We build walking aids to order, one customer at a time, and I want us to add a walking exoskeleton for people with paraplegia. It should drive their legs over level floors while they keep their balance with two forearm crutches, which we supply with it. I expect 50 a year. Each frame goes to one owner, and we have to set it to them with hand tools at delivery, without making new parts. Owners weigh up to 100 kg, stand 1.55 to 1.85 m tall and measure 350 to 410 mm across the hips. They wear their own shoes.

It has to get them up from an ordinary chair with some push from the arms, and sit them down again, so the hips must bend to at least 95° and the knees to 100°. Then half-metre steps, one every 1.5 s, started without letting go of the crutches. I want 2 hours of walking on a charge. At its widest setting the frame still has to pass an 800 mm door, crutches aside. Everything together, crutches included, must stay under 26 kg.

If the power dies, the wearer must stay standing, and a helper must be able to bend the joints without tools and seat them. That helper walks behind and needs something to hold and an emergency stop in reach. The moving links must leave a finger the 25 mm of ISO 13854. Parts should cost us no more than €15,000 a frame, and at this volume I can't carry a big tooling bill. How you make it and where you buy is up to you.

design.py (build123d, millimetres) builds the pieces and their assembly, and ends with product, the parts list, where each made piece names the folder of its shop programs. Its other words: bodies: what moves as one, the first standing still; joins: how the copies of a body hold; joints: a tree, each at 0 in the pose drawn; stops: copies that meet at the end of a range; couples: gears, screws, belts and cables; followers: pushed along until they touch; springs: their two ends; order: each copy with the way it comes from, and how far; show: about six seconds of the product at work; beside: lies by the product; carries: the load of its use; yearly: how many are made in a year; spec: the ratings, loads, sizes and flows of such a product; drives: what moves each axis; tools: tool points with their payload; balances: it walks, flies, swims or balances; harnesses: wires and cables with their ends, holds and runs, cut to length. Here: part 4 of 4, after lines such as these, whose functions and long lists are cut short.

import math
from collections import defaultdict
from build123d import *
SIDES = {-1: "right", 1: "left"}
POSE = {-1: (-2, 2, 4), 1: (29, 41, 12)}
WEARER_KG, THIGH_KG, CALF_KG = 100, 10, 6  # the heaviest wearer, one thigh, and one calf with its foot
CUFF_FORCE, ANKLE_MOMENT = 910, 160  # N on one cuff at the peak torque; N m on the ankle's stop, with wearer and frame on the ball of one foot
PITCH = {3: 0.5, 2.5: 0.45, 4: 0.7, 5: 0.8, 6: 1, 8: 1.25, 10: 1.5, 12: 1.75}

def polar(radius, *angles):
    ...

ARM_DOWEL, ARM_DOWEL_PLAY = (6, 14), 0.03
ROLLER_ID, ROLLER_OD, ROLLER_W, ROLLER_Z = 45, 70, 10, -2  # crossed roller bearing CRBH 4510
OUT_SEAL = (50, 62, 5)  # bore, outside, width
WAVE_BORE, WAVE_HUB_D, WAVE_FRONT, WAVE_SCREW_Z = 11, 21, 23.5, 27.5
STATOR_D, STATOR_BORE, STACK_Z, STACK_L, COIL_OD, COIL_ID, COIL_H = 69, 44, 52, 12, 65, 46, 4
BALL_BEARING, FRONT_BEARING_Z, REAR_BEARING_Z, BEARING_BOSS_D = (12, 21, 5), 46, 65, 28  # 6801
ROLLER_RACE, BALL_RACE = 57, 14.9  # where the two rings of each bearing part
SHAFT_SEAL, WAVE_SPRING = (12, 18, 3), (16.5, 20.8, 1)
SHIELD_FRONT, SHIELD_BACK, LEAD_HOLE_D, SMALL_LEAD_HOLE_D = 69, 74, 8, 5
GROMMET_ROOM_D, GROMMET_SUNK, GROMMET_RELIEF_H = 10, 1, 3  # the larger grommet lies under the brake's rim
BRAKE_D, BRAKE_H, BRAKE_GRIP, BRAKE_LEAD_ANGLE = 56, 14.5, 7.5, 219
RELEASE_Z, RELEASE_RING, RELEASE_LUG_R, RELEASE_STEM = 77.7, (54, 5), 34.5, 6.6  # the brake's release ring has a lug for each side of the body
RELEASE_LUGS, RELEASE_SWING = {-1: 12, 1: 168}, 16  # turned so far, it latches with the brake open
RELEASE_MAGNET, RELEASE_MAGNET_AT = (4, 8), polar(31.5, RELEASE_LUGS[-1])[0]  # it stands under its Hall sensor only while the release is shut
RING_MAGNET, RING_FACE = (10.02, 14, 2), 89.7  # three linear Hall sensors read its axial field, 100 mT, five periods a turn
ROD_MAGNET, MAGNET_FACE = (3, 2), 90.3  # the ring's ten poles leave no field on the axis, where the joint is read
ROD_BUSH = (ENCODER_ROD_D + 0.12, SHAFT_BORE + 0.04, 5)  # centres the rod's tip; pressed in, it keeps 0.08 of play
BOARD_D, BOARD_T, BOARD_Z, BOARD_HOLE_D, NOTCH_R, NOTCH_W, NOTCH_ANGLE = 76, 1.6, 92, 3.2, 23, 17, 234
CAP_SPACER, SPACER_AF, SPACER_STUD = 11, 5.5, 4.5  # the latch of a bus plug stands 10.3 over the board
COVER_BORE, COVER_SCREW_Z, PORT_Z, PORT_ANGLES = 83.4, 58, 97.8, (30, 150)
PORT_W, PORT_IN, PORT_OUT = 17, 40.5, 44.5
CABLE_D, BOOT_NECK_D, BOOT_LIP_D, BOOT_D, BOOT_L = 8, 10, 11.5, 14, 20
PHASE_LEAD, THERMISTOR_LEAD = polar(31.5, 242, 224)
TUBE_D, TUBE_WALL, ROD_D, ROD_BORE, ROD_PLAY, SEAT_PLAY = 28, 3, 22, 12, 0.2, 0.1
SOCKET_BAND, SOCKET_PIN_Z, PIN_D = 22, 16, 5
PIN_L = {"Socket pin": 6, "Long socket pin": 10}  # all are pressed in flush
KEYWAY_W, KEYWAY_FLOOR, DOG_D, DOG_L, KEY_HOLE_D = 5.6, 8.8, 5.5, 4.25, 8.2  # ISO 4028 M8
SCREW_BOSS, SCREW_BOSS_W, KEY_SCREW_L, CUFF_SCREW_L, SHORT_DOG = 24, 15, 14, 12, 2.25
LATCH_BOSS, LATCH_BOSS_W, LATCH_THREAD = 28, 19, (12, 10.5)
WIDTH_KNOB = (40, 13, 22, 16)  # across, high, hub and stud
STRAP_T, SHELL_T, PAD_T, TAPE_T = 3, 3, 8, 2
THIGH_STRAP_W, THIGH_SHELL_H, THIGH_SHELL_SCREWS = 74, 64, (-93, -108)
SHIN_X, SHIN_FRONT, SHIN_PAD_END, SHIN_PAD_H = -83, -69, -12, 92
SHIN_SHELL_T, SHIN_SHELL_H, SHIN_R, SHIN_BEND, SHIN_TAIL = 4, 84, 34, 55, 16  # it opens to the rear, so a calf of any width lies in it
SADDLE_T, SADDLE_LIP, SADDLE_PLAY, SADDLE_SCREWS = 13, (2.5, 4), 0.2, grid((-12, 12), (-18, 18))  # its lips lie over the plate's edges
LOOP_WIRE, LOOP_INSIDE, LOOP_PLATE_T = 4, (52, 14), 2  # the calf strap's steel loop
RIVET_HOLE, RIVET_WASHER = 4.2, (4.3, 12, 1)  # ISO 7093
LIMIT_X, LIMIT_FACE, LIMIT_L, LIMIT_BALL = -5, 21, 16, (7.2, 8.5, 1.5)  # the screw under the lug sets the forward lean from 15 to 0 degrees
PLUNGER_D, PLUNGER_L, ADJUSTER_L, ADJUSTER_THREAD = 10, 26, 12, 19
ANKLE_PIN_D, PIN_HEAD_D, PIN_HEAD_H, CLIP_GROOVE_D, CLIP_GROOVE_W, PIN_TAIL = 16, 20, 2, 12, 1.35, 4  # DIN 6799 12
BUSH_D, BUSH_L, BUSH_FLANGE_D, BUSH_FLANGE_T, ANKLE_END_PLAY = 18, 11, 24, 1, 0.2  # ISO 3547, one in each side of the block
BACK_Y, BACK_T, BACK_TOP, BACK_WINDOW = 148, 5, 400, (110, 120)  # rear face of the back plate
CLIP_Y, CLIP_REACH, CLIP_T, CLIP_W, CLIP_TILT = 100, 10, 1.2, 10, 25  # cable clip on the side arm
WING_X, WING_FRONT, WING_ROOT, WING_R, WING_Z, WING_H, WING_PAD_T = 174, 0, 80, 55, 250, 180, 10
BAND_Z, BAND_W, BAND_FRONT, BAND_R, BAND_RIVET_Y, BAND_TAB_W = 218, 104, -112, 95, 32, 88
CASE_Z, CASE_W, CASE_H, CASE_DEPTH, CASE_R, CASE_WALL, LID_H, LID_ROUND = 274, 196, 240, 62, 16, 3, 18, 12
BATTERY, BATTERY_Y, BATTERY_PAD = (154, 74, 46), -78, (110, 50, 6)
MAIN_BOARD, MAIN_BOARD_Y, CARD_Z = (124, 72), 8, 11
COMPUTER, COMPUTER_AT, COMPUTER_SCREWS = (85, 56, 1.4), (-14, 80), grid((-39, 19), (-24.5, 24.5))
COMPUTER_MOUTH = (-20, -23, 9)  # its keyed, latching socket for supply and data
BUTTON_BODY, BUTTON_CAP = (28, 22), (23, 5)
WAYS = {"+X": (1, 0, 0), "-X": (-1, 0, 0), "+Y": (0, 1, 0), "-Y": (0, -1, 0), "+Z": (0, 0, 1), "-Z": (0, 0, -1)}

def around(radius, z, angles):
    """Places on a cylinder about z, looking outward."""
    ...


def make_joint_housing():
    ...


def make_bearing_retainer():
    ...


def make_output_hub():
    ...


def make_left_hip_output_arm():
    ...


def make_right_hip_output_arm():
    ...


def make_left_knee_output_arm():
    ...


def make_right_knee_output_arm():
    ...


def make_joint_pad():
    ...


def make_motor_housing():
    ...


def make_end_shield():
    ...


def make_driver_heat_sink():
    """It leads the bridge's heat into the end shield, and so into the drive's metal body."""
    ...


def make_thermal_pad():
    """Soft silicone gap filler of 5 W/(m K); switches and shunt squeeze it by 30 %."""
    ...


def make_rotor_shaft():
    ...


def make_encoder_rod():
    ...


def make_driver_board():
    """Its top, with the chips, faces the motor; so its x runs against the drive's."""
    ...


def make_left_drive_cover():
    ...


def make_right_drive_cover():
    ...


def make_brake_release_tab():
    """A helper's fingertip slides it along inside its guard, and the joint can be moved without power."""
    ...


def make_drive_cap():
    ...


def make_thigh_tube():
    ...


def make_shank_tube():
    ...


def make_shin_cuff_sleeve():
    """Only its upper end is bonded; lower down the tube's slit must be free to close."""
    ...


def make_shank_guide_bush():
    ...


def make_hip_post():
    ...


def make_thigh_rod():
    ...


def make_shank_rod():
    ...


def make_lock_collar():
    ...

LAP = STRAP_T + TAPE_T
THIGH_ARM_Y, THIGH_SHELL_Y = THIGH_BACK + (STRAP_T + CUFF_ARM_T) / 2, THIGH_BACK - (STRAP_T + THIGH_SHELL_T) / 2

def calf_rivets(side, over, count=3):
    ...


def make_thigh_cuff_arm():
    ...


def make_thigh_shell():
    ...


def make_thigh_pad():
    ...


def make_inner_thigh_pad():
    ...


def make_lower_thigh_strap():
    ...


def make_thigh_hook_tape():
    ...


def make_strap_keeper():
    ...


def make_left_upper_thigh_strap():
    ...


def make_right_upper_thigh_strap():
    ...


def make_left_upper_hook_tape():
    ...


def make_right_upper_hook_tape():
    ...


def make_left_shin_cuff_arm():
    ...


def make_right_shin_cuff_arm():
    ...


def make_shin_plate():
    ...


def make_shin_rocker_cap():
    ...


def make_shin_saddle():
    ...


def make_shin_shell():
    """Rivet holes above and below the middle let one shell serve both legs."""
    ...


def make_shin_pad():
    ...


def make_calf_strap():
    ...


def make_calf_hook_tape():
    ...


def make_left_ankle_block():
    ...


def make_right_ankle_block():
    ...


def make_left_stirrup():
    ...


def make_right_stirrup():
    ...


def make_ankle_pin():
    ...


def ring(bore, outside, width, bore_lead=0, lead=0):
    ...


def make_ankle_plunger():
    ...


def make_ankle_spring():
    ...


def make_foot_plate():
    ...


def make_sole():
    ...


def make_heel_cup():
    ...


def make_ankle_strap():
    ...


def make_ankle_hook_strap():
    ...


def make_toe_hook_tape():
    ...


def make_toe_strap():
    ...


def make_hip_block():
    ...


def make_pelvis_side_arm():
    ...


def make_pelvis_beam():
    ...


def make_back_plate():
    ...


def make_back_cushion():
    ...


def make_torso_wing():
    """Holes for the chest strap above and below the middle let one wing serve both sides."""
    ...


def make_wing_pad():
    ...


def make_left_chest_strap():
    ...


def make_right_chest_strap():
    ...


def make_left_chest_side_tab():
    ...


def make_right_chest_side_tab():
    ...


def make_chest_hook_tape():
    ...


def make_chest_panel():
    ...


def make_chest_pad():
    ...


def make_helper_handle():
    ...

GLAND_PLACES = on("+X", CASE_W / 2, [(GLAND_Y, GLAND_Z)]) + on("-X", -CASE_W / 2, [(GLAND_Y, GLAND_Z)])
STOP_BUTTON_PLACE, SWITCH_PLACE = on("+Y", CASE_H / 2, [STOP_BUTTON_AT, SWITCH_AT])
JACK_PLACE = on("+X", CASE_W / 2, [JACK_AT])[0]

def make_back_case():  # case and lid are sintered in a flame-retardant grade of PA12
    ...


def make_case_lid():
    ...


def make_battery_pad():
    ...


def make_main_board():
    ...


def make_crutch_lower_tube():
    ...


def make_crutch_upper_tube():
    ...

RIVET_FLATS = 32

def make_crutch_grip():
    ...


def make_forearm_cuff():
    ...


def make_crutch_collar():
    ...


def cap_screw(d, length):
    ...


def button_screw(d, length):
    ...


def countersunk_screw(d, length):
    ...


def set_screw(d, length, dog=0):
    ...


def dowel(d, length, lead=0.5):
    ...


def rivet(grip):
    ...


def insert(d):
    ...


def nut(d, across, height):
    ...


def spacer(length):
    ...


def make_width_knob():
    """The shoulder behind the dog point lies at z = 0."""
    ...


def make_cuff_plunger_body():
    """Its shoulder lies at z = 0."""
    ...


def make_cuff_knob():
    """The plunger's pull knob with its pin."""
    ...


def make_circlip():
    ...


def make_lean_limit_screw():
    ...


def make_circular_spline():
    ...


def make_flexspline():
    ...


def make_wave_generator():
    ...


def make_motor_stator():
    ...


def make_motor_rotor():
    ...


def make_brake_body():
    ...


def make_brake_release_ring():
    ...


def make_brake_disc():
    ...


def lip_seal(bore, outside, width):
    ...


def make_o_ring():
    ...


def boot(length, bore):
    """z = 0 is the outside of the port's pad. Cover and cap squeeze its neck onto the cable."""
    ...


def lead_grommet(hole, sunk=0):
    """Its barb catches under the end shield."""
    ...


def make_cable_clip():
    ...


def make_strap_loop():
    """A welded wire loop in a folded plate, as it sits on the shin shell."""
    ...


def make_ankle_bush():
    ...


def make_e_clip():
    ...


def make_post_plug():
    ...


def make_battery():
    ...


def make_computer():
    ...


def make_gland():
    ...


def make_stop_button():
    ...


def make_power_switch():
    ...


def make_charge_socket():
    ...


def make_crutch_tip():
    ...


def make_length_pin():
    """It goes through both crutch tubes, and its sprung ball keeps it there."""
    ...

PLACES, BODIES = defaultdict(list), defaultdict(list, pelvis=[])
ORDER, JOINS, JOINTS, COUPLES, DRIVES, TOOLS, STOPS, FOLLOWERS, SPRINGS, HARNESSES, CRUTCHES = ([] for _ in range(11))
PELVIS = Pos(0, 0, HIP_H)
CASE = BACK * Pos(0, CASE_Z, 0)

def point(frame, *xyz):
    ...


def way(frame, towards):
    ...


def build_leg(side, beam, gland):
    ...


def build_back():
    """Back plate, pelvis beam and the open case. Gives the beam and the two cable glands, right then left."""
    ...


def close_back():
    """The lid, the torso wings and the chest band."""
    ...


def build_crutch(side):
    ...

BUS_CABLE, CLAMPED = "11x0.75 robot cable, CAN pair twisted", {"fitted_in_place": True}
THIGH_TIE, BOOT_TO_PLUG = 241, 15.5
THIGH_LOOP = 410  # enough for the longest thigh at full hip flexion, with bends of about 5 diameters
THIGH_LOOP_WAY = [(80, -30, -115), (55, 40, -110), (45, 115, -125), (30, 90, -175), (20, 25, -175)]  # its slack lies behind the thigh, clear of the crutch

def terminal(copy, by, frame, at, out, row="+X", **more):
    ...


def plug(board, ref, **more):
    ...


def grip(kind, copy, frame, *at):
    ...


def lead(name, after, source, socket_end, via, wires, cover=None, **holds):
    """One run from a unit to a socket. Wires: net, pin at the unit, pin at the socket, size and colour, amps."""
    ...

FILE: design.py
def wire_motor(name, frame, stator, brake, board, after):
    coil_top, over_board = STACK_Z + STACK_L + COIL_H, BOARD_Z + BOARD_T
    lead(name + " phases", after, terminal(stator, "lead", frame, (*PHASE_LEAD, coil_top), "+Z", pitch=2.4), plug(board, "J3", out=way(frame, "-X"), **CLAMPED),
         [39, point(frame, *PHASE_LEAD, BOARD_Z - 3)], [("PHASE_" + p, k, k, "AWG18 silicone " + colour, 10) for k, p, colour in ((1, "W", "blue"), (2, "V", "yellow"), (3, "U", "red"))], "sleeve")
    lead(name + " thermistor", after, terminal(stator, "lead", frame, (*THERMISTOR_LEAD, coil_top), "+Z", pitch=1), plug(board, "J5", **CLAMPED),
         [40, point(frame, *THERMISTOR_LEAD, BOARD_Z)], [("NTC", 1, 1, "AWG28 PTFE white", 0.01), ("GND", 2, 2, "AWG28 PTFE black", 0.01)])
    out = polar(1, BRAKE_LEAD_ANGLE)[0]
    lead(name + " brake", after, terminal(brake, "lead", frame, (*polar(BRAKE_D / 2, BRAKE_LEAD_ANGLE)[0], SHIELD_BACK + 10), (*out, 0), "+Z", pitch=1.2), plug(board, "J4"),
         [24, point(frame, *polar(32, 223)[0], over_board)], [("+RUN", 1, 1, "AWG26 PTFE red", 0.7), ("BRAKE", 2, 2, "AWG26 PTFE black", 0.7)])


def bus(name, after, ends, holds, via, plus, amps):
    cores = [[net, str(pin), str(pin), colour, amps / 4] for net, colour, first in ((plus, "red", 2), ("GND", "black", 8)) for pin in range(first, first + 4)]
    cores += [["CANH", "1", "1", "yellow 0.14 mm2", 0.05], ["CANL", "7", "7", "green 0.14 mm2", 0.05], ["+RUN", "6", "6", "orange 0.25 mm2", 0.8]]
    HARNESSES.append({"name": name, "after": after, "ends": dict(zip(("upper", "lower"), ends)), "holds": holds, "runs": [["upper", *via, "lower"]],
                      "cables": [{"kind": BUS_CABLE, "d": CABLE_D, "from": "upper", "to": "lower", "cores": cores}]})


def wire_leg(side, thigh, gland, hip, knee, clip, thigh_tube):
    """hip and knee: frame, board and boots of each drive's motor end; clip: its frame and copy."""
    def port(drive, k):
        frame, board, boots = drive
        return plug(board, f"J{k + 1}", keyed="both sockets carry the same bus", **CLAMPED), grip("by", boots[k], frame * around(PORT_OUT, PORT_Z, PORT_ANGLES)[k], 0, 0, 2)

    name, front = SIDES[side], int(side < 0)
    (hip_in, inlet), (hip_out, outlet), (knee_in, knee_boot) = port(hip, 1 - front), port(hip, front), port(knee, front)
    bus(name + " hip cable", knee[2][-1], (plug("Main board-1", "J1" if side < 0 else "J2", keyed="each faces its own gland", **CLAMPED), hip_in),
        {"gland": grip("by", gland, CASE * GLAND_PLACES[side > 0], 0, 0, 8), "clip": grip("by", clip[1], clip[0] * Rot(90, 0, 0), CLIP_REACH, CABLE_D / 2 + CLIP_T, 0), "boot": inlet},
        [36, "gland", 262, point(PELVIS, side * (WING_X - 5), BACK_Y + 20, BAND_Z), "clip", 170, "boot", BOOT_TO_PLUG], f"+24V_{name.upper()}>+24V", 20)
    offset = polar((TUBE_D + CABLE_D) / 2, -90 + 70 * side)[0]
    bus(name + " thigh cable", knee[2][-1], (hip_out, knee_in), {"outlet": outlet, "tie": grip("tie", thigh_tube, thigh, *offset, -THIGH_TIE), "boot": knee_boot},
        [BOOT_TO_PLUG, "outlet", THIGH_LOOP, *(point(thigh, side * x, y, z) for x, y, z in THIGH_LOOP_WAY), "tie", 148, "boot", BOOT_TO_PLUG], "+24V", 10)


def wire_case():
    after, board = "Power switch-1", "Main board-1"
    lead("battery", after, terminal("Battery-1", "lead", CASE, (-60, BATTERY_Y + BATTERY[1] / 2, 42), "+Y", pitch=6), plug(board, "J3"),
         [100, point(CASE, -25, -16, CASE_DEPTH + 4)], [("GND", 1, 1, "AWG10 silicone black", 40), ("+BAT", 2, 2, "AWG10 silicone red", 40)])
    lead("power switch", after, terminal(after, "spade 4.8", CASE * SWITCH_PLACE, (0, 0, -17), "-Z", pitch=7), plug(board, "J4"),
         [80], [("+SWITCH", 1, 1, "AWG20 red", 1.5), ("+24V", 2, 2, "AWG20 orange", 1.5)])
    lead("stop", after, terminal("Emergency stop button-1", "solder", CASE * STOP_BUTTON_PLACE, (0, 0, -28), "-Z", pitch=6), plug(board, "J5"),
         [80], [("+24V", 1, 1, "AWG22 orange", 1.1), ("+RUN", 2, 2, "AWG22 yellow", 1.1)])
    lead("charger", after, terminal("Charge socket-1", "solder", CASE * JACK_PLACE, (0, 0, -13), "-Z", "+Y", pitch=3.5), plug(board, "J6"),
         [100], [("+CHARGE", 1, 1, "AWG22 red", 2), ("GND", 2, 3, "AWG22 black", 2)])
    lead("computer", after, terminal("Gait computer-1", "JST XA 4", CASE * Pos(*COMPUTER_AT, CARD_Z), COMPUTER_MOUTH, "+Z"), plug(board, "J7"),
         [50], [("+5V", 4, 4, "AWG22 red", 1), ("GND", 3, 3, "AWG22 black", 1), ("UART_RX", 2, 2, "AWG26 green", 0.01), ("UART_TX", 1, 1, "AWG26 white", 0.01)])


def build():
    beam, glands = build_back()
    for side, gland in zip(SIDES, glands):
        build_leg(side, beam, gland)
    close_back()
    for side in SIDES:
        build_crutch(side)


def copies(piece, shape):
    return [place * shape for place in PLACES[piece]]


def stride(right, left, seconds):
    """A moment of the gait, from (hip, knee, ankle) of each leg, counted from the straight leg."""
    return {"move": {f"{SIDES[side]} {joint}": angle - drawn for side, leg in ((-1, right), (1, left)) for joint, angle, drawn in zip(("hip", "knee", "ankle"), leg, POSE[side])}, "seconds": seconds}


def made(folder, material, finish):
    return {"folder": folder, "material": material, "finish": finish}


def thread(male, d, start, end, pitch=None):
    start, end = (list(p) if isinstance(p, tuple) else [0, 0, p] for p in (start, end))
    return {"male": male, "d": d, "pitch": pitch or PITCH[d], "from": start, "to": end}


def unit(name, finish, grams, *threads, **more):
    return {"bought": name, "finish": finish, "grams": grams, **({"threads": list(threads)} if threads else {}), **more}


def spacer_unit(length, stud):
    return unit(f"hexagon spacer M3x{length}, male-female", "brass", length / 5, thread(True, 3, 0, -stud), thread(False, 3, length, length - 7.5))


AL7075, AL6061 = "aluminium 7075-T6", "aluminium 6061-T6"
GREY, DARK, BLACK, YELLOW, SILVER = "#55545a anodised", "#323338 anodised", "#18181a anodised", "#e2b91e paint", "#98938c anodised"
GREY_PAINT = "#55545a paint"
SHELL, RUBBER, CLOTH, NAVY, RED = "#1b1b1d plastic", "black rubber", "#161616 rubber", "#161b2c plastic", "#d8231f plastic"
GEAR = "strain wave gear set CSG-20-100-2A, size 20, ratio 100"
ROLLER = "crossed roller bearing CRBH 4510 A UU, 45x70x10, sealed"
MOTOR = "frameless brushless motor 69x12, 24 V 250 W, 0.74 N m, 3200 rpm, with thermistor"
BRAKE = "spring-applied brake 56x14.5, 1.32 N m, 24 V, held open at 1.4 W, with latching hand release"
BUTTON = "Bluetooth push button 28 mm with its own coin cell"
LATCH = "indexing plunger M12, spring-loaded, no rest position, hardened 8 mm pin, 25 mm pull knob"
LONG_DOG_SCREW = unit("set screw ISO 4028 M8x14, long dog point", "blackened steel", 3.6, thread(True, 8, 0, DOG_L - KEY_SCREW_L))
HEEL_STRIKE, MID_STANCE, PUSH_OFF, MID_SWING, HIGH_STEP = (22, 4, 0), (0, 2, 2), (-14, 8, 15), (32, 62, 14), (75, 85, 10)

build()

if __name__ == "__main__":
    assembly = Compound(children=[
        *copies("Joint housing", make_joint_housing()),  # Joint housing
        *copies("Bearing retainer", make_bearing_retainer()),  # Bearing retainer
        *copies("Output hub", make_output_hub()),  # Output hub
        *copies("Left hip output arm", make_left_hip_output_arm()),  # Left hip output arm
        *copies("Right hip output arm", make_right_hip_output_arm()),  # Right hip output arm
        *copies("Left knee output arm", make_left_knee_output_arm()),  # Left knee output arm
        *copies("Right knee output arm", make_right_knee_output_arm()),  # Right knee output arm
        *copies("Joint pad", make_joint_pad()),  # Joint pad
        *copies("Motor housing", make_motor_housing()),  # Motor housing
        *copies("End shield", make_end_shield()),  # End shield
        *copies("Driver heat sink", make_driver_heat_sink()),  # Driver heat sink
        *copies("Thermal pad", make_thermal_pad()),  # Thermal pad
        *copies("Rotor shaft", make_rotor_shaft()),  # Rotor shaft
        *copies("Encoder rod", make_encoder_rod()),  # Encoder rod
        *copies("Driver board", make_driver_board()),  # Driver board
        *copies("Left drive cover", make_left_drive_cover()),  # Left drive cover
        *copies("Right drive cover", make_right_drive_cover()),  # Right drive cover
        *copies("Brake release tab", make_brake_release_tab()),  # Brake release tab
        *copies("Drive cap", make_drive_cap()),  # Drive cap
        *copies("Thigh tube", make_thigh_tube()),  # Thigh tube
        *copies("Shank tube", make_shank_tube()),  # Shank tube
        *copies("Shin cuff sleeve", make_shin_cuff_sleeve()),  # Shin cuff sleeve
        *copies("Shank guide bush", make_shank_guide_bush()),  # Shank guide bush
        *copies("Hip post", make_hip_post()),  # Hip post
        *copies("Thigh rod", make_thigh_rod()),  # Thigh rod
        *copies("Shank rod", make_shank_rod()),  # Shank rod
        *copies("Lock collar", make_lock_collar()),  # Lock collar
        *copies("Thigh cuff arm", make_thigh_cuff_arm()),  # Thigh cuff arm
        *copies("Thigh shell", make_thigh_shell()),  # Thigh shell
        *copies("Thigh pad", make_thigh_pad()),  # Thigh pad
        *copies("Inner thigh pad", make_inner_thigh_pad()),  # Inner thigh pad
        *copies("Lower thigh strap", make_lower_thigh_strap()),  # Lower thigh strap
        *copies("Thigh hook tape", make_thigh_hook_tape()),  # Thigh hook tape
        *copies("Strap keeper", make_strap_keeper()),  # Strap keeper
        *copies("Left upper thigh strap", make_left_upper_thigh_strap()),  # Left upper thigh strap
        *copies("Right upper thigh strap", make_right_upper_thigh_strap()),  # Right upper thigh strap
        *copies("Left upper hook tape", make_left_upper_hook_tape()),  # Left upper hook tape
        *copies("Right upper hook tape", make_right_upper_hook_tape()),  # Right upper hook tape
        *copies("Left shin cuff arm", make_left_shin_cuff_arm()),  # Left shin cuff arm
        *copies("Right shin cuff arm", make_right_shin_cuff_arm()),  # Right shin cuff arm
        *copies("Shin plate", make_shin_plate()),  # Shin plate
        *copies("Shin rocker cap", make_shin_rocker_cap()),  # Shin rocker cap
        *copies("Shin saddle", make_shin_saddle()),  # Shin saddle
        *copies("Shin shell", make_shin_shell()),  # Shin shell
        *copies("Shin pad", make_shin_pad()),  # Shin pad
        *copies("Calf strap", make_calf_strap()),  # Calf strap
        *copies("Calf hook tape", make_calf_hook_tape()),  # Calf hook tape
        *copies("Left ankle block", make_left_ankle_block()),  # Left ankle block
        *copies("Right ankle block", make_right_ankle_block()),  # Right ankle block
        *copies("Left stirrup", make_left_stirrup()),  # Left stirrup
        *copies("Right stirrup", make_right_stirrup()),  # Right stirrup
        *copies("Ankle pin", make_ankle_pin()),  # Ankle pin
        *copies("Ankle plunger", make_ankle_plunger()),  # Ankle plunger
        *copies("Ankle spring", make_ankle_spring()),  # Ankle spring
        *copies("Foot plate", make_foot_plate()),  # Foot plate
        *copies("Sole", make_sole()),  # Sole
        *copies("Heel cup", make_heel_cup()),  # Heel cup
        *copies("Ankle strap", make_ankle_strap()),  # Ankle strap
        *copies("Ankle hook strap", make_ankle_hook_strap()),  # Ankle hook strap
        *copies("Toe strap", make_toe_strap()),  # Toe strap
        *copies("Toe hook tape", make_toe_hook_tape()),  # Toe hook tape
        *copies("Hip block", make_hip_block()),  # Hip block
        *copies("Pelvis side arm", make_pelvis_side_arm()),  # Pelvis side arm
        *copies("Pelvis beam", make_pelvis_beam()),  # Pelvis beam
        *copies("Back plate", make_back_plate()),  # Back plate
        *copies("Back cushion", make_back_cushion()),  # Back cushion
        *copies("Torso wing", make_torso_wing()),  # Torso wing
        *copies("Wing pad", make_wing_pad()),  # Wing pad
        *copies("Left chest strap", make_left_chest_strap()),  # Left chest strap
        *copies("Right chest strap", make_right_chest_strap()),  # Right chest strap
        *copies("Left chest side tab", make_left_chest_side_tab()),  # Left chest side tab
        *copies("Right chest side tab", make_right_chest_side_tab()),  # Right chest side tab
        *copies("Chest hook tape", make_chest_hook_tape()),  # Chest hook tape
        *copies("Chest panel", make_chest_panel()),  # Chest panel
        *copies("Chest pad", make_chest_pad()),  # Chest pad
        *copies("Helper handle", make_helper_handle()),  # Helper handle
        *copies("Back case", make_back_case()),  # Back case
        *copies("Case lid", make_case_lid()),  # Case lid
        *copies("Battery pad", make_battery_pad()),  # Battery pad
        *copies("Main board", make_main_board()),  # Main board
        *copies("Crutch lower tube", make_crutch_lower_tube()),  # Crutch lower tube
        *copies("Crutch upper tube", make_crutch_upper_tube()),  # Crutch upper tube
        *copies("Crutch grip", make_crutch_grip()),  # Crutch grip
        *copies("Forearm cuff", make_forearm_cuff()),  # Forearm cuff
        *copies("Crutch collar", make_crutch_collar()),  # Crutch collar
        *copies("Circular spline", make_circular_spline()),  # Circular spline
        *copies("Flexspline", make_flexspline()),  # Flexspline
        *copies("Wave generator", make_wave_generator()),  # Wave generator
        *copies("Wave generator circlip", make_circlip()),  # Wave generator circlip
        *copies("Output bearing inner ring", ring(ROLLER_ID, ROLLER_RACE - 0.05, ROLLER_W, 0.3)),  # Output bearing inner ring
        *copies("Output bearing outer ring", ring(ROLLER_RACE + 0.05, ROLLER_OD, ROLLER_W, 0, 0.3)),  # Output bearing outer ring
        *copies("Motor stator", make_motor_stator()),  # Motor stator
        *copies("Motor rotor", make_motor_rotor()),  # Motor rotor
        *copies("Rotor bearing inner ring", ring(BALL_BEARING[0], BALL_RACE, BALL_BEARING[2], 0.3)),  # Rotor bearing inner ring
        *copies("Rotor bearing outer ring", ring(BALL_RACE + 0.1, *BALL_BEARING[1:], 0, 0.3)),  # Rotor bearing outer ring
        *copies("Brake body", make_brake_body()),  # Brake body
        *copies("Brake disc", make_brake_disc()),  # Brake disc
        *copies("Brake release ring", make_brake_release_ring()),  # Brake release ring
        *copies("Bearing wave spring", ring(*WAVE_SPRING)),  # Bearing wave spring
        *copies("Output seal", lip_seal(*OUT_SEAL)),  # Output seal
        *copies("Shaft seal", lip_seal(*SHAFT_SEAL)),  # Shaft seal
        *copies("Housing O-ring", make_o_ring()),  # Housing O-ring
        *copies("Motor encoder magnet", ring(*RING_MAGNET)),  # Motor encoder magnet
        *copies("Joint encoder magnet", dowel(*ROD_MAGNET, 0.2)),  # Joint encoder magnet
        *copies("Release magnet", dowel(*RELEASE_MAGNET, 0.2)),  # Release magnet
        *copies("Encoder rod bush", ring(*ROD_BUSH, 0, 0.2)),  # Encoder rod bush
        *copies("Phase lead grommet", lead_grommet(LEAD_HOLE_D, GROMMET_SUNK)),  # Phase lead grommet
        *copies("Thermistor lead grommet", lead_grommet(SMALL_LEAD_HOLE_D)),  # Thermistor lead grommet
        *copies("Board spacer", spacer(BOARD_Z - SHIELD_BACK)),  # Board spacer
        *copies("Cap spacer", spacer(CAP_SPACER)),  # Cap spacer
        *copies("Cable boot", boot(BOOT_L, CABLE_D)),  # Cable boot
        *copies("Blanking plug", boot(4, 0)),  # Blanking plug
        *copies("Cable clip", make_cable_clip()),  # Cable clip
        *copies("Output dowel", dowel(*ARM_DOWEL)),  # Output dowel
        *copies("Socket pin", dowel(PIN_D, PIN_L["Socket pin"])),  # Socket pin
        *copies("Long socket pin", dowel(PIN_D, PIN_L["Long socket pin"])),  # Long socket pin
        *copies("Key screw, thread lock", set_screw(8, KEY_SCREW_L, DOG_L)),  # Key screw, thread lock
        *copies("Index screw, nylon lock patch", set_screw(8, KEY_SCREW_L, DOG_L)),  # Index screw, nylon lock patch
        *copies("Cuff screw, thread lock", set_screw(8, CUFF_SCREW_L, SHORT_DOG)),  # Cuff screw, thread lock
        *copies("Cuff knob", make_cuff_knob()),  # Cuff knob
        *copies("Cuff plunger body", make_cuff_plunger_body()),  # Cuff plunger body
        *copies("Width knob", make_width_knob()),  # Width knob
        *copies("Gib screw M10x10, nylon lock patch", set_screw(10, 10)),  # Gib screw M10x10, nylon lock patch
        *copies("Strap loop", make_strap_loop()),  # Strap loop
        *copies("Ankle bush", make_ankle_bush()),  # Ankle bush
        *copies("Ankle thrust washer", ring(ANKLE_PIN_D + 0.2, BUSH_FLANGE_D, BUSH_FLANGE_T)),  # Ankle thrust washer
        *copies("Ankle pin clip", make_e_clip()),  # Ankle pin clip
        *copies("Lean limit screw, nylon lock patch", make_lean_limit_screw()),  # Lean limit screw, nylon lock patch
        *copies("Spring adjuster, nylon lock patch", set_screw(12, ADJUSTER_L)),  # Spring adjuster, nylon lock patch
        *copies("Post plug", make_post_plug()),  # Post plug
        *copies("Battery", make_battery()),  # Battery
        *copies("Gait computer", make_computer()),  # Gait computer
        *copies("Cable gland", make_gland()),  # Cable gland
        *copies("Gland nut", nut(16, 20, 4)),  # Gland nut
        *copies("Emergency stop button", make_stop_button()),  # Emergency stop button
        *copies("Stop button nut", nut(16, 19, 3)),  # Stop button nut
        *copies("Power switch", make_power_switch()),  # Power switch
        *copies("Charge socket", make_charge_socket()),  # Charge socket
        *copies("Socket nut", nut(8, 13, 4)),  # Socket nut
        *copies("Crutch tip", make_crutch_tip()),  # Crutch tip
        *copies("Length pin", make_length_pin()),  # Length pin
        *copies("Command button body", dowel(*BUTTON_BODY)),  # Command button body
        *copies("Command button cap", dowel(*BUTTON_CAP, 1.5)),  # Command button cap
        *copies("Strap rivet", rivet(STRAP_T + SHELL_T + RIVET_WASHER[2])),  # Strap rivet
        *copies("Calf rivet", rivet(STRAP_T + SHIN_SHELL_T + RIVET_WASHER[2])),  # Calf rivet
        *copies("Loop rivet", rivet(LOOP_PLATE_T + SHIN_SHELL_T)),  # Loop rivet
        *copies("Chest rivet", rivet(LAP + SHELL_T + RIVET_WASHER[2])),  # Chest rivet
        *copies("Rivet washer", ring(*RIVET_WASHER)),  # Rivet washer
        *copies("Crutch rivet", rivet(RIVET_FLATS)),  # Crutch rivet
        *copies("Insert M3", insert(3)),  # Insert M3
        *copies("Insert M2.5", insert(2.5)),  # Insert M2.5
        *copies("Washer M4", ring(4.3, 9, 0.8)),  # Washer M4
        *copies("Button screw M2.5x6", button_screw(2.5, 6)),  # Button screw M2.5x6
        *copies("Button screw M3x6", button_screw(3, 6)),  # Button screw M3x6
        *copies("Button screw M3x8, nylon lock patch", button_screw(3, 8)),  # Button screw M3x8, nylon lock patch
        *copies("Stainless button screw M3x10, nylon lock patch", button_screw(3, 10)),  # Stainless button screw M3x10, nylon lock patch
        *copies("Button screw M4x8, nylon lock patch", button_screw(4, 8)),  # Button screw M4x8, nylon lock patch
        *copies("Button screw M5x16, nylon lock patch", button_screw(5, 16)),  # Button screw M5x16, nylon lock patch
        *copies("Button screw M5x20, nylon lock patch", button_screw(5, 20)),  # Button screw M5x20, nylon lock patch
        *copies("Button screw M6x25, nylon lock patch", button_screw(6, 25)),  # Button screw M6x25, nylon lock patch
        *copies("Cap screw M3x12, thread lock", cap_screw(3, 12)),  # Cap screw M3x12, thread lock
        *copies("Cap screw M3x40", cap_screw(3, 40)),  # Cap screw M3x40
        *copies("Cap screw M4x12, thread lock", cap_screw(4, 12)),  # Cap screw M4x12, thread lock
        *copies("Cap screw M5x14, thread lock", cap_screw(5, 14)),  # Cap screw M5x14, thread lock
        *copies("Cap screw M6x20, thread lock", cap_screw(6, 20)),  # Cap screw M6x20, thread lock
        *copies("Clamp screw M5x14", cap_screw(5, 14)),  # Clamp screw M5x14
        *copies("Countersunk screw M3x10, thread lock", countersunk_screw(3, 10)),  # Countersunk screw M3x10, thread lock
        *copies("Countersunk screw M3x20, nylon lock patch", countersunk_screw(3, 20)),  # Countersunk screw M3x20, nylon lock patch
        *copies("Countersunk screw M4x8, thread lock", countersunk_screw(4, 8)),  # Countersunk screw M4x8, thread lock
        *copies("Countersunk screw M4x12, thread lock", countersunk_screw(4, 12)),  # Countersunk screw M4x12, thread lock
        *copies("Countersunk screw M5x14, thread lock", countersunk_screw(5, 14)),  # Countersunk screw M5x14, thread lock
        *copies("Countersunk screw M6x16, thread lock", countersunk_screw(6, 16)),  # Countersunk screw M6x16, thread lock
        *copies("Lid screw M3x12, nylon lock patch", cap_screw(3, 12)),  # Lid screw M3x12, nylon lock patch
        *copies("Set screw M3x5, nylon lock patch", set_screw(3, 5)),  # Set screw M3x5, nylon lock patch
        *copies("Set screw M4x5, thread lock", set_screw(4, 5)),  # Set screw M4x5, thread lock
    ])

product = {
    "name": "AiLegs lower limb walking exoskeleton",
    "yearly": 50,
    "pieces": {
        "Joint housing": made("joint_housing", AL7075, GREY),
        "Bearing retainer": made("bearing_retainer", AL7075, GREY),
        "Output hub": made("output_hub", AL7075, "aluminium"),
        "Left hip output arm": made("left_hip_output_arm", AL7075, DARK),
        "Right hip output arm": made("right_hip_output_arm", AL7075, DARK),
        "Left knee output arm": made("left_knee_output_arm", AL7075, DARK),
        "Right knee output arm": made("right_knee_output_arm", AL7075, DARK),
        "Joint pad": made("joint_pad", "foam", CLOTH),
        "Motor housing": made("motor_housing", AL6061, "aluminium"),
        "End shield": made("end_shield", AL6061, "aluminium"),
        "Driver heat sink": made("driver_heat_sink", AL6061, BLACK),
        "Thermal pad": made("thermal_pad", "silicone", "#8fa3b8 rubber"),
        "Rotor shaft": made("rotor_shaft", "stainless steel 303", "stainless steel"),
        "Encoder rod": made("encoder_rod", "brass C360", "brass"),
        "Driver board": made("driver_board", "FR4", "green plastic"),
        "Left drive cover": made("left_drive_cover", "PA12", GREY_PAINT),
        "Right drive cover": made("right_drive_cover", "PA12", GREY_PAINT),
        "Brake release tab": made("brake_release_tab", "PA12", GREY_PAINT),
        "Drive cap": made("drive_cap", "PA12", GREY_PAINT),
        "Thigh tube": made("thigh_tube", AL7075, YELLOW),
        "Shank tube": made("shank_tube", AL7075, YELLOW),
        "Shin cuff sleeve": made("shin_cuff_sleeve", AL7075, BLACK),
        "Shank guide bush": made("shank_guide_bush", "acetal (POM)", SHELL),
        "Hip post": made("hip_post", AL7075, GREY),
        "Thigh rod": made("thigh_rod", AL7075, DARK),
        "Shank rod": made("shank_rod", AL7075, DARK),
        "Lock collar": made("lock_collar", AL7075, BLACK),
        "Thigh cuff arm": made("thigh_cuff_arm", AL7075, BLACK),
        "Thigh shell": made("thigh_shell", AL6061, BLACK),
        "Thigh pad": made("thigh_pad", "foam", CLOTH),
        "Inner thigh pad": made("inner_thigh_pad", "fabric", CLOTH),
        "Lower thigh strap": made("lower_thigh_strap", "fabric", CLOTH),
        "Thigh hook tape": made("thigh_hook_tape", "fabric", CLOTH),
        "Strap keeper": made("strap_keeper", "fabric", CLOTH),
        "Left upper thigh strap": made("left_upper_thigh_strap", "fabric", CLOTH),
        "Right upper thigh strap": made("right_upper_thigh_strap", "fabric", CLOTH),
        "Left upper hook tape": made("left_upper_hook_tape", "fabric", CLOTH),
        "Right upper hook tape": made("right_upper_hook_tape", "fabric", CLOTH),
        "Left shin cuff arm": made("left_shin_cuff_arm", AL7075, SILVER),
        "Right shin cuff arm": made("right_shin_cuff_arm", AL7075, SILVER),
        "Shin plate": made("shin_plate", AL7075, SILVER),
        "Shin rocker cap": made("shin_rocker_cap", AL6061, GREY),
        "Shin saddle": made("shin_saddle", AL7075, GREY),
        "Shin shell": made("shin_shell", AL6061, BLACK),
        "Shin pad": made("shin_pad", "foam", CLOTH),
        "Calf strap": made("calf_strap", "fabric", CLOTH),
        "Calf hook tape": made("calf_hook_tape", "fabric", CLOTH),
        "Left ankle block": made("left_ankle_block", AL7075, DARK),
        "Right ankle block": made("right_ankle_block", AL7075, DARK),
        "Left stirrup": made("left_stirrup", AL7075, BLACK),
        "Right stirrup": made("right_stirrup", AL7075, BLACK),
        "Ankle pin": made("ankle_pin", "stainless steel 420", "stainless steel"),
        "Ankle plunger": made("ankle_plunger", "stainless steel 420", "stainless steel"),
        "Ankle spring": made("ankle_spring", "spring steel", "steel"),
        "Foot plate": made("foot_plate", AL7075, BLACK),
        "Sole": made("sole", "rubber NR", RUBBER),
        "Heel cup": made("heel_cup", "PA12", SHELL),
        "Ankle strap": made("ankle_strap", "fabric", CLOTH),
        "Ankle hook strap": made("ankle_hook_strap", "fabric", CLOTH),
        "Toe strap": made("toe_strap", "fabric", CLOTH),
        "Toe hook tape": made("toe_hook_tape", "fabric", CLOTH),
        "Hip block": made("hip_block", AL7075, BLACK),
        "Pelvis side arm": made("pelvis_side_arm", AL6061, DARK),
        "Pelvis beam": made("pelvis_beam", AL6061, BLACK),
        "Back plate": made("back_plate", AL6061, BLACK),
        "Back cushion": made("back_cushion", "foam", NAVY),
        "Torso wing": made("torso_wing", AL6061, "#161b2c paint"),

        "Wing pad": made("wing_pad", "foam", NAVY),
        "Left chest strap": made("left_chest_strap", "fabric", CLOTH),
        "Right chest strap": made("right_chest_strap", "fabric", CLOTH),
        "Left chest side tab": made("left_chest_side_tab", "fabric", CLOTH),
        "Right chest side tab": made("right_chest_side_tab", "fabric", CLOTH),
        "Chest hook tape": made("chest_hook_tape", "fabric", CLOTH),
        "Chest panel": made("chest_panel", "fabric", "#e9e9ee rubber"),
        "Chest pad": made("chest_pad", "fabric", CLOTH),
        "Helper handle": made("helper_handle", AL6061, BLACK),
        "Back case": made("back_case", "PA12", SHELL),
        "Case lid": made("case_lid", "PA12", SHELL),
        "Battery pad": made("battery_pad", "foam", CLOTH),
        "Main board": made("main_board", "FR4", "green plastic"),
        "Crutch lower tube": made("crutch_lower_tube", AL6061, BLACK),
        "Crutch upper tube": made("crutch_upper_tube", AL6061, BLACK),
        "Crutch grip": made("crutch_grip", "PA12", SHELL),
        "Forearm cuff": made("forearm_cuff", "PA12", SHELL),
        "Crutch collar": made("crutch_collar", "PA12", SHELL),
        "Circular spline": unit(GEAR, "steel", 100),
        "Flexspline": unit(GEAR, "steel", 60),
        "Wave generator": unit(GEAR, "steel", 120, thread(False, 4, (WAVE_HUB_D / 2, 0, WAVE_SCREW_Z), (WAVE_BORE / 2, 0, WAVE_SCREW_Z))),
        "Wave generator circlip": unit("circlip DIN 471 11x1", "blackened steel", 0.4, flexible=True),
        "Output bearing inner ring": unit(ROLLER, "steel", 60),
        "Output bearing outer ring": unit(ROLLER, "steel", 80),
        "Motor stator": unit(MOTOR, "copper", 200),
        "Motor rotor": unit(MOTOR, "steel", 55),
        "Rotor bearing inner ring": {"bought": "BEARING 6801"},
        "Rotor bearing outer ring": {"bought": "BEARING 6801"},
        "Brake body": unit(BRAKE, "zinc steel", 170),
        "Brake disc": unit(BRAKE, "blackened steel", 18),
        "Brake release ring": unit(BRAKE, "blackened steel", 9, *(thread(False, 3, *[(*polar(r, a)[0], RELEASE_Z) for r in (RELEASE_LUG_R, RELEASE_RING[0] / 2)]) for a in RELEASE_LUGS.values())),
        "Bearing wave spring": unit("wave spring washer for a 21 mm bearing, 1.6 mm free, 30 N", "blackened steel", 0.4),
        "Output seal": unit("shaft lip seal 50x62x5", RUBBER, 6, material="rubber NBR"),
        "Shaft seal": unit("shaft lip seal 12x18x3", RUBBER, 1, material="rubber NBR"),
        "Housing O-ring": {"bought": "ORING 70x1"},
        "Motor encoder magnet": unit("ten-pole axial ring magnet 14x10x2 for the motor encoder", "chrome", 1.1),
        "Joint encoder magnet": unit("diametric disc magnet 3x2 for the joint encoder", "chrome", 0.1),
        "Release magnet": {"bought": "MAGNET 4x8"},
        "Encoder rod bush": unit("polymer plain bush 5x6x5", SHELL, 0.1, material="acetal (POM)"),
        "Phase lead grommet": unit("nylon snap grommet, 8 mm hole", SHELL, 0.1, material="PA6"),
        "Thermistor lead grommet": unit("nylon snap grommet, 5 mm hole", SHELL, 0.1, material="PA6"),
        "Board spacer": spacer_unit(BOARD_Z - SHIELD_BACK, SPACER_STUD),
        "Cap spacer": spacer_unit(CAP_SPACER, SPACER_STUD + BOARD_T),
        "Cable boot": unit("strain relief grommet for 8 mm cable, 10 mm hole", RUBBER, 1, material="rubber EPDM"),
        "Blanking plug": unit("blind grommet, 10 mm hole", RUBBER, 1, material="rubber EPDM"),
        "Cable clip": unit("P-clip for 8 mm cable, M4", SHELL, 1, material="PA6"),
        "Output dowel": {"bought": "ISO2338 6x14"},
        "Socket pin": {"bought": "ISO2338 5x6"},
        "Long socket pin": {"bought": "ISO2338 5x10"},
        "Key screw, thread lock": LONG_DOG_SCREW,
        "Index screw, nylon lock patch": LONG_DOG_SCREW,
        "Cuff screw, thread lock": unit("set screw ISO 4028 M8x12, short dog point", "blackened steel", 3.3, thread(True, 8, 0, SHORT_DOG - CUFF_SCREW_L)),
        "Cuff knob": unit(LATCH, SHELL, 12),
        "Cuff plunger body": unit(LATCH, "blackened steel", 11, thread(True, LATCH_THREAD[0], 0, -LATCH_THREAD[1])),
        "Width knob": unit("star knob screw 40 mm, M8x20 with dog point", SHELL, 28, thread(True, 8, WIDTH_KNOB[3], 0)),
        "Gib screw M10x10, nylon lock patch": {"bought": "ISO4026 M10x10"},
        "Strap loop": unit("welded strap loop for 50 mm webbing, with riveting plate", "blackened steel", 36),
        "Ankle bush": unit("flanged dry bush 16x18x12, PTFE-lined bronze", "bronze", 7),
        "Ankle thrust washer": unit("bronze thrust washer 16x24x1", "bronze", 2),
        "Ankle pin clip": {"bought": "DIN6799 12"},
        "Lean limit screw, nylon lock patch": unit("ball-ended thrust screw M12x16, flat-faced ball, swivels 9 degrees", "blackened steel", 11, thread(True, 12, 0, LIMIT_BALL[2] - LIMIT_L)),
        "Spring adjuster, nylon lock patch": {"bought": "ISO4026 M12x12"},
        "Post plug": unit("ribbed tube plug 28 mm", SHELL, 3, material="TPE"),
        "Battery": unit("lithium-ion battery pack 7S2P of 21700 cells, 25.2 V 10 Ah, with BMS protection, thermistor and 50 A fuse", "#2458a6 plastic", 1150),
        "Gait computer": unit("industrial single-board computer 85x56 with Wi-Fi and Bluetooth, 5 V 4 W, supply and UART on a latching JST XA socket", "green plastic", 45),
        "Cable gland": {"bought": "GLAND M16", "finish": SHELL},
        "Gland nut": unit("gland lock nut M16x1.5", SHELL, 1, thread(False, 16, 0, 4, 1.5)),
        "Emergency stop button": unit("emergency stop button 16 mm, latching mushroom head, 1 NC, 30 V 2 A", RED, 18, thread(True, 16, 0, -12, 1)),
        "Stop button nut": unit("panel nut M16x1", "zinc steel", 2, thread(False, 16, 0, 3, 1)),
        "Power switch": {"bought": "SWITCH rocker"},
        "Charge socket": {"bought": "JACK 5.5x2.1"},
        "Socket nut": {"bought": "ISO4035 M8x1"},
        "Crutch tip": unit("crutch ferrule for 22 mm tube", RUBBER, 55, material="rubber NR"),
        "Length pin": unit("ball detent pin 6x25", "blackened steel", 9),
        "Command button body": unit(BUTTON, SHELL, 14),
        "Command button cap": unit(BUTTON, RED, 2),
        "Strap rivet": {"bought": "RIVET 4x7"},
        "Calf rivet": {"bought": "RIVET 4x8"},
        "Loop rivet": {"bought": "RIVET 4x6"},
        "Chest rivet": {"bought": "RIVET 4x9"},
        "Rivet washer": unit("large washer ISO 7093, 4.3x12x1", "stainless steel", 0.8),
        "Crutch rivet": {"bought": "RIVET 4x32"},
        "Insert M3": {"bought": "INSERT M3x4"},
        "Insert M2.5": {"bought": "INSERT M2.5x4"},
        "Washer M4": {"bought": "ISO7089 M4"},
        "Button screw M2.5x6": {"bought": "ISO7380 M2.5x6"},
        "Button screw M3x6": {"bought": "ISO7380 M3x6"},
        "Button screw M3x8, nylon lock patch": {"bought": "ISO7380 M3x8"},
        "Stainless button screw M3x10, nylon lock patch": {"bought": "ISO7380 M3x10", "finish": "stainless steel"},
        "Button screw M4x8, nylon lock patch": {"bought": "ISO7380 M4x8"},
        "Button screw M5x16, nylon lock patch": {"bought": "ISO7380 M5x16"},
        "Button screw M5x20, nylon lock patch": {"bought": "ISO7380 M5x20"},
        "Button screw M6x25, nylon lock patch": {"bought": "ISO7380 M6x25"},
        "Cap screw M3x12, thread lock": {"bought": "ISO4762 M3x12"},
        "Cap screw M3x40": {"bought": "ISO4762 M3x40"},
        "Cap screw M4x12, thread lock": {"bought": "ISO4762 M4x12"},
        "Cap screw M5x14, thread lock": {"bought": "ISO4762 M5x14"},
        "Cap screw M6x20, thread lock": {"bought": "ISO4762 M6x20"},
        "Clamp screw M5x14": {"bought": "ISO4762 M5x14"},
        "Countersunk screw M3x10, thread lock": {"bought": "ISO10642 M3x10"},
        "Countersunk screw M3x20, nylon lock patch": {"bought": "ISO10642 M3x20"},
        "Countersunk screw M4x8, thread lock": {"bought": "ISO10642 M4x8"},
        "Countersunk screw M4x12, thread lock": {"bought": "ISO10642 M4x12"},
        "Countersunk screw M5x14, thread lock": {"bought": "ISO10642 M5x14"},
        "Countersunk screw M6x16, thread lock": {"bought": "ISO10642 M6x16"},
        "Lid screw M3x12, nylon lock patch": {"bought": "ISO4762 M3x12"},
        "Set screw M3x5, nylon lock patch": {"bought": "ISO4026 M3x5"},
        "Set screw M4x5, thread lock": {"bought": "ISO4026 M4x5"},
    },
    "bodies": dict(BODIES), "joins": JOINS, "joints": JOINTS, "stops": STOPS, "couples": COUPLES, "followers": FOLLOWERS, "springs": SPRINGS,
    "drives": DRIVES, "tools": TOOLS, "harnesses": HARNESSES, "order": ORDER,
    "balances": True,
    "beside": CRUTCHES,
    "carries": [{"on": ["Foot plate-1"], "newtons": 10 * WEARER_KG}],  # the wearer on the standing foot
    "show": [stride(PUSH_OFF, HEEL_STRIKE, 0.6), stride(MID_SWING, MID_STANCE, 0.8), stride(HEEL_STRIKE, PUSH_OFF, 0.8), stride(MID_STANCE, MID_SWING, 0.8),
             stride(PUSH_OFF, HEEL_STRIKE, 0.8), stride(HIGH_STEP, MID_STANCE, 1.1), stride(HEEL_STRIKE, PUSH_OFF, 1), stride(POSE[-1], POSE[1], 0.7)],
    # The watts are the mean draw in walking.
    "spec": {"grams": 23300, "volts": 25.2, "watts": 100, "run_hours": 2,
             "loads": [{"on": "Shin plate-1", "newtons": CUFF_FORCE, "way": WAYS["-Y"], "at": point(PLACES["Shin saddle"][0], 0, 0, SADDLE_T)},
                       {"on": "Shin shell-1", "newtons": CUFF_FORCE, "way": WAYS["-Y"], "at": point(PLACES["Shin shell"][0], SHIN_X, SHIN_FRONT + SHIN_SHELL_T / 2, 0)},
                       *({"on": "Shin shell-1", "newtons": CUFF_FORCE / 2, "way": WAYS["+Y"], "at": point(PLACES["Calf strap"][0] * calf_rivets(end, 0)[1], 0, 0, 0)} for end in SIDES),
                       {"on": "Thigh cuff arm-1", "newtons": CUFF_FORCE, "way": WAYS["+Y"], "at": point(PLACES["Thigh cuff arm"][0], sum(THIGH_SHELL_SCREWS) / 2, THIGH_ARM_Y, 0)},
                       {"joint": "right ankle", "newton_metres": ANKLE_MOMENT}]},
}
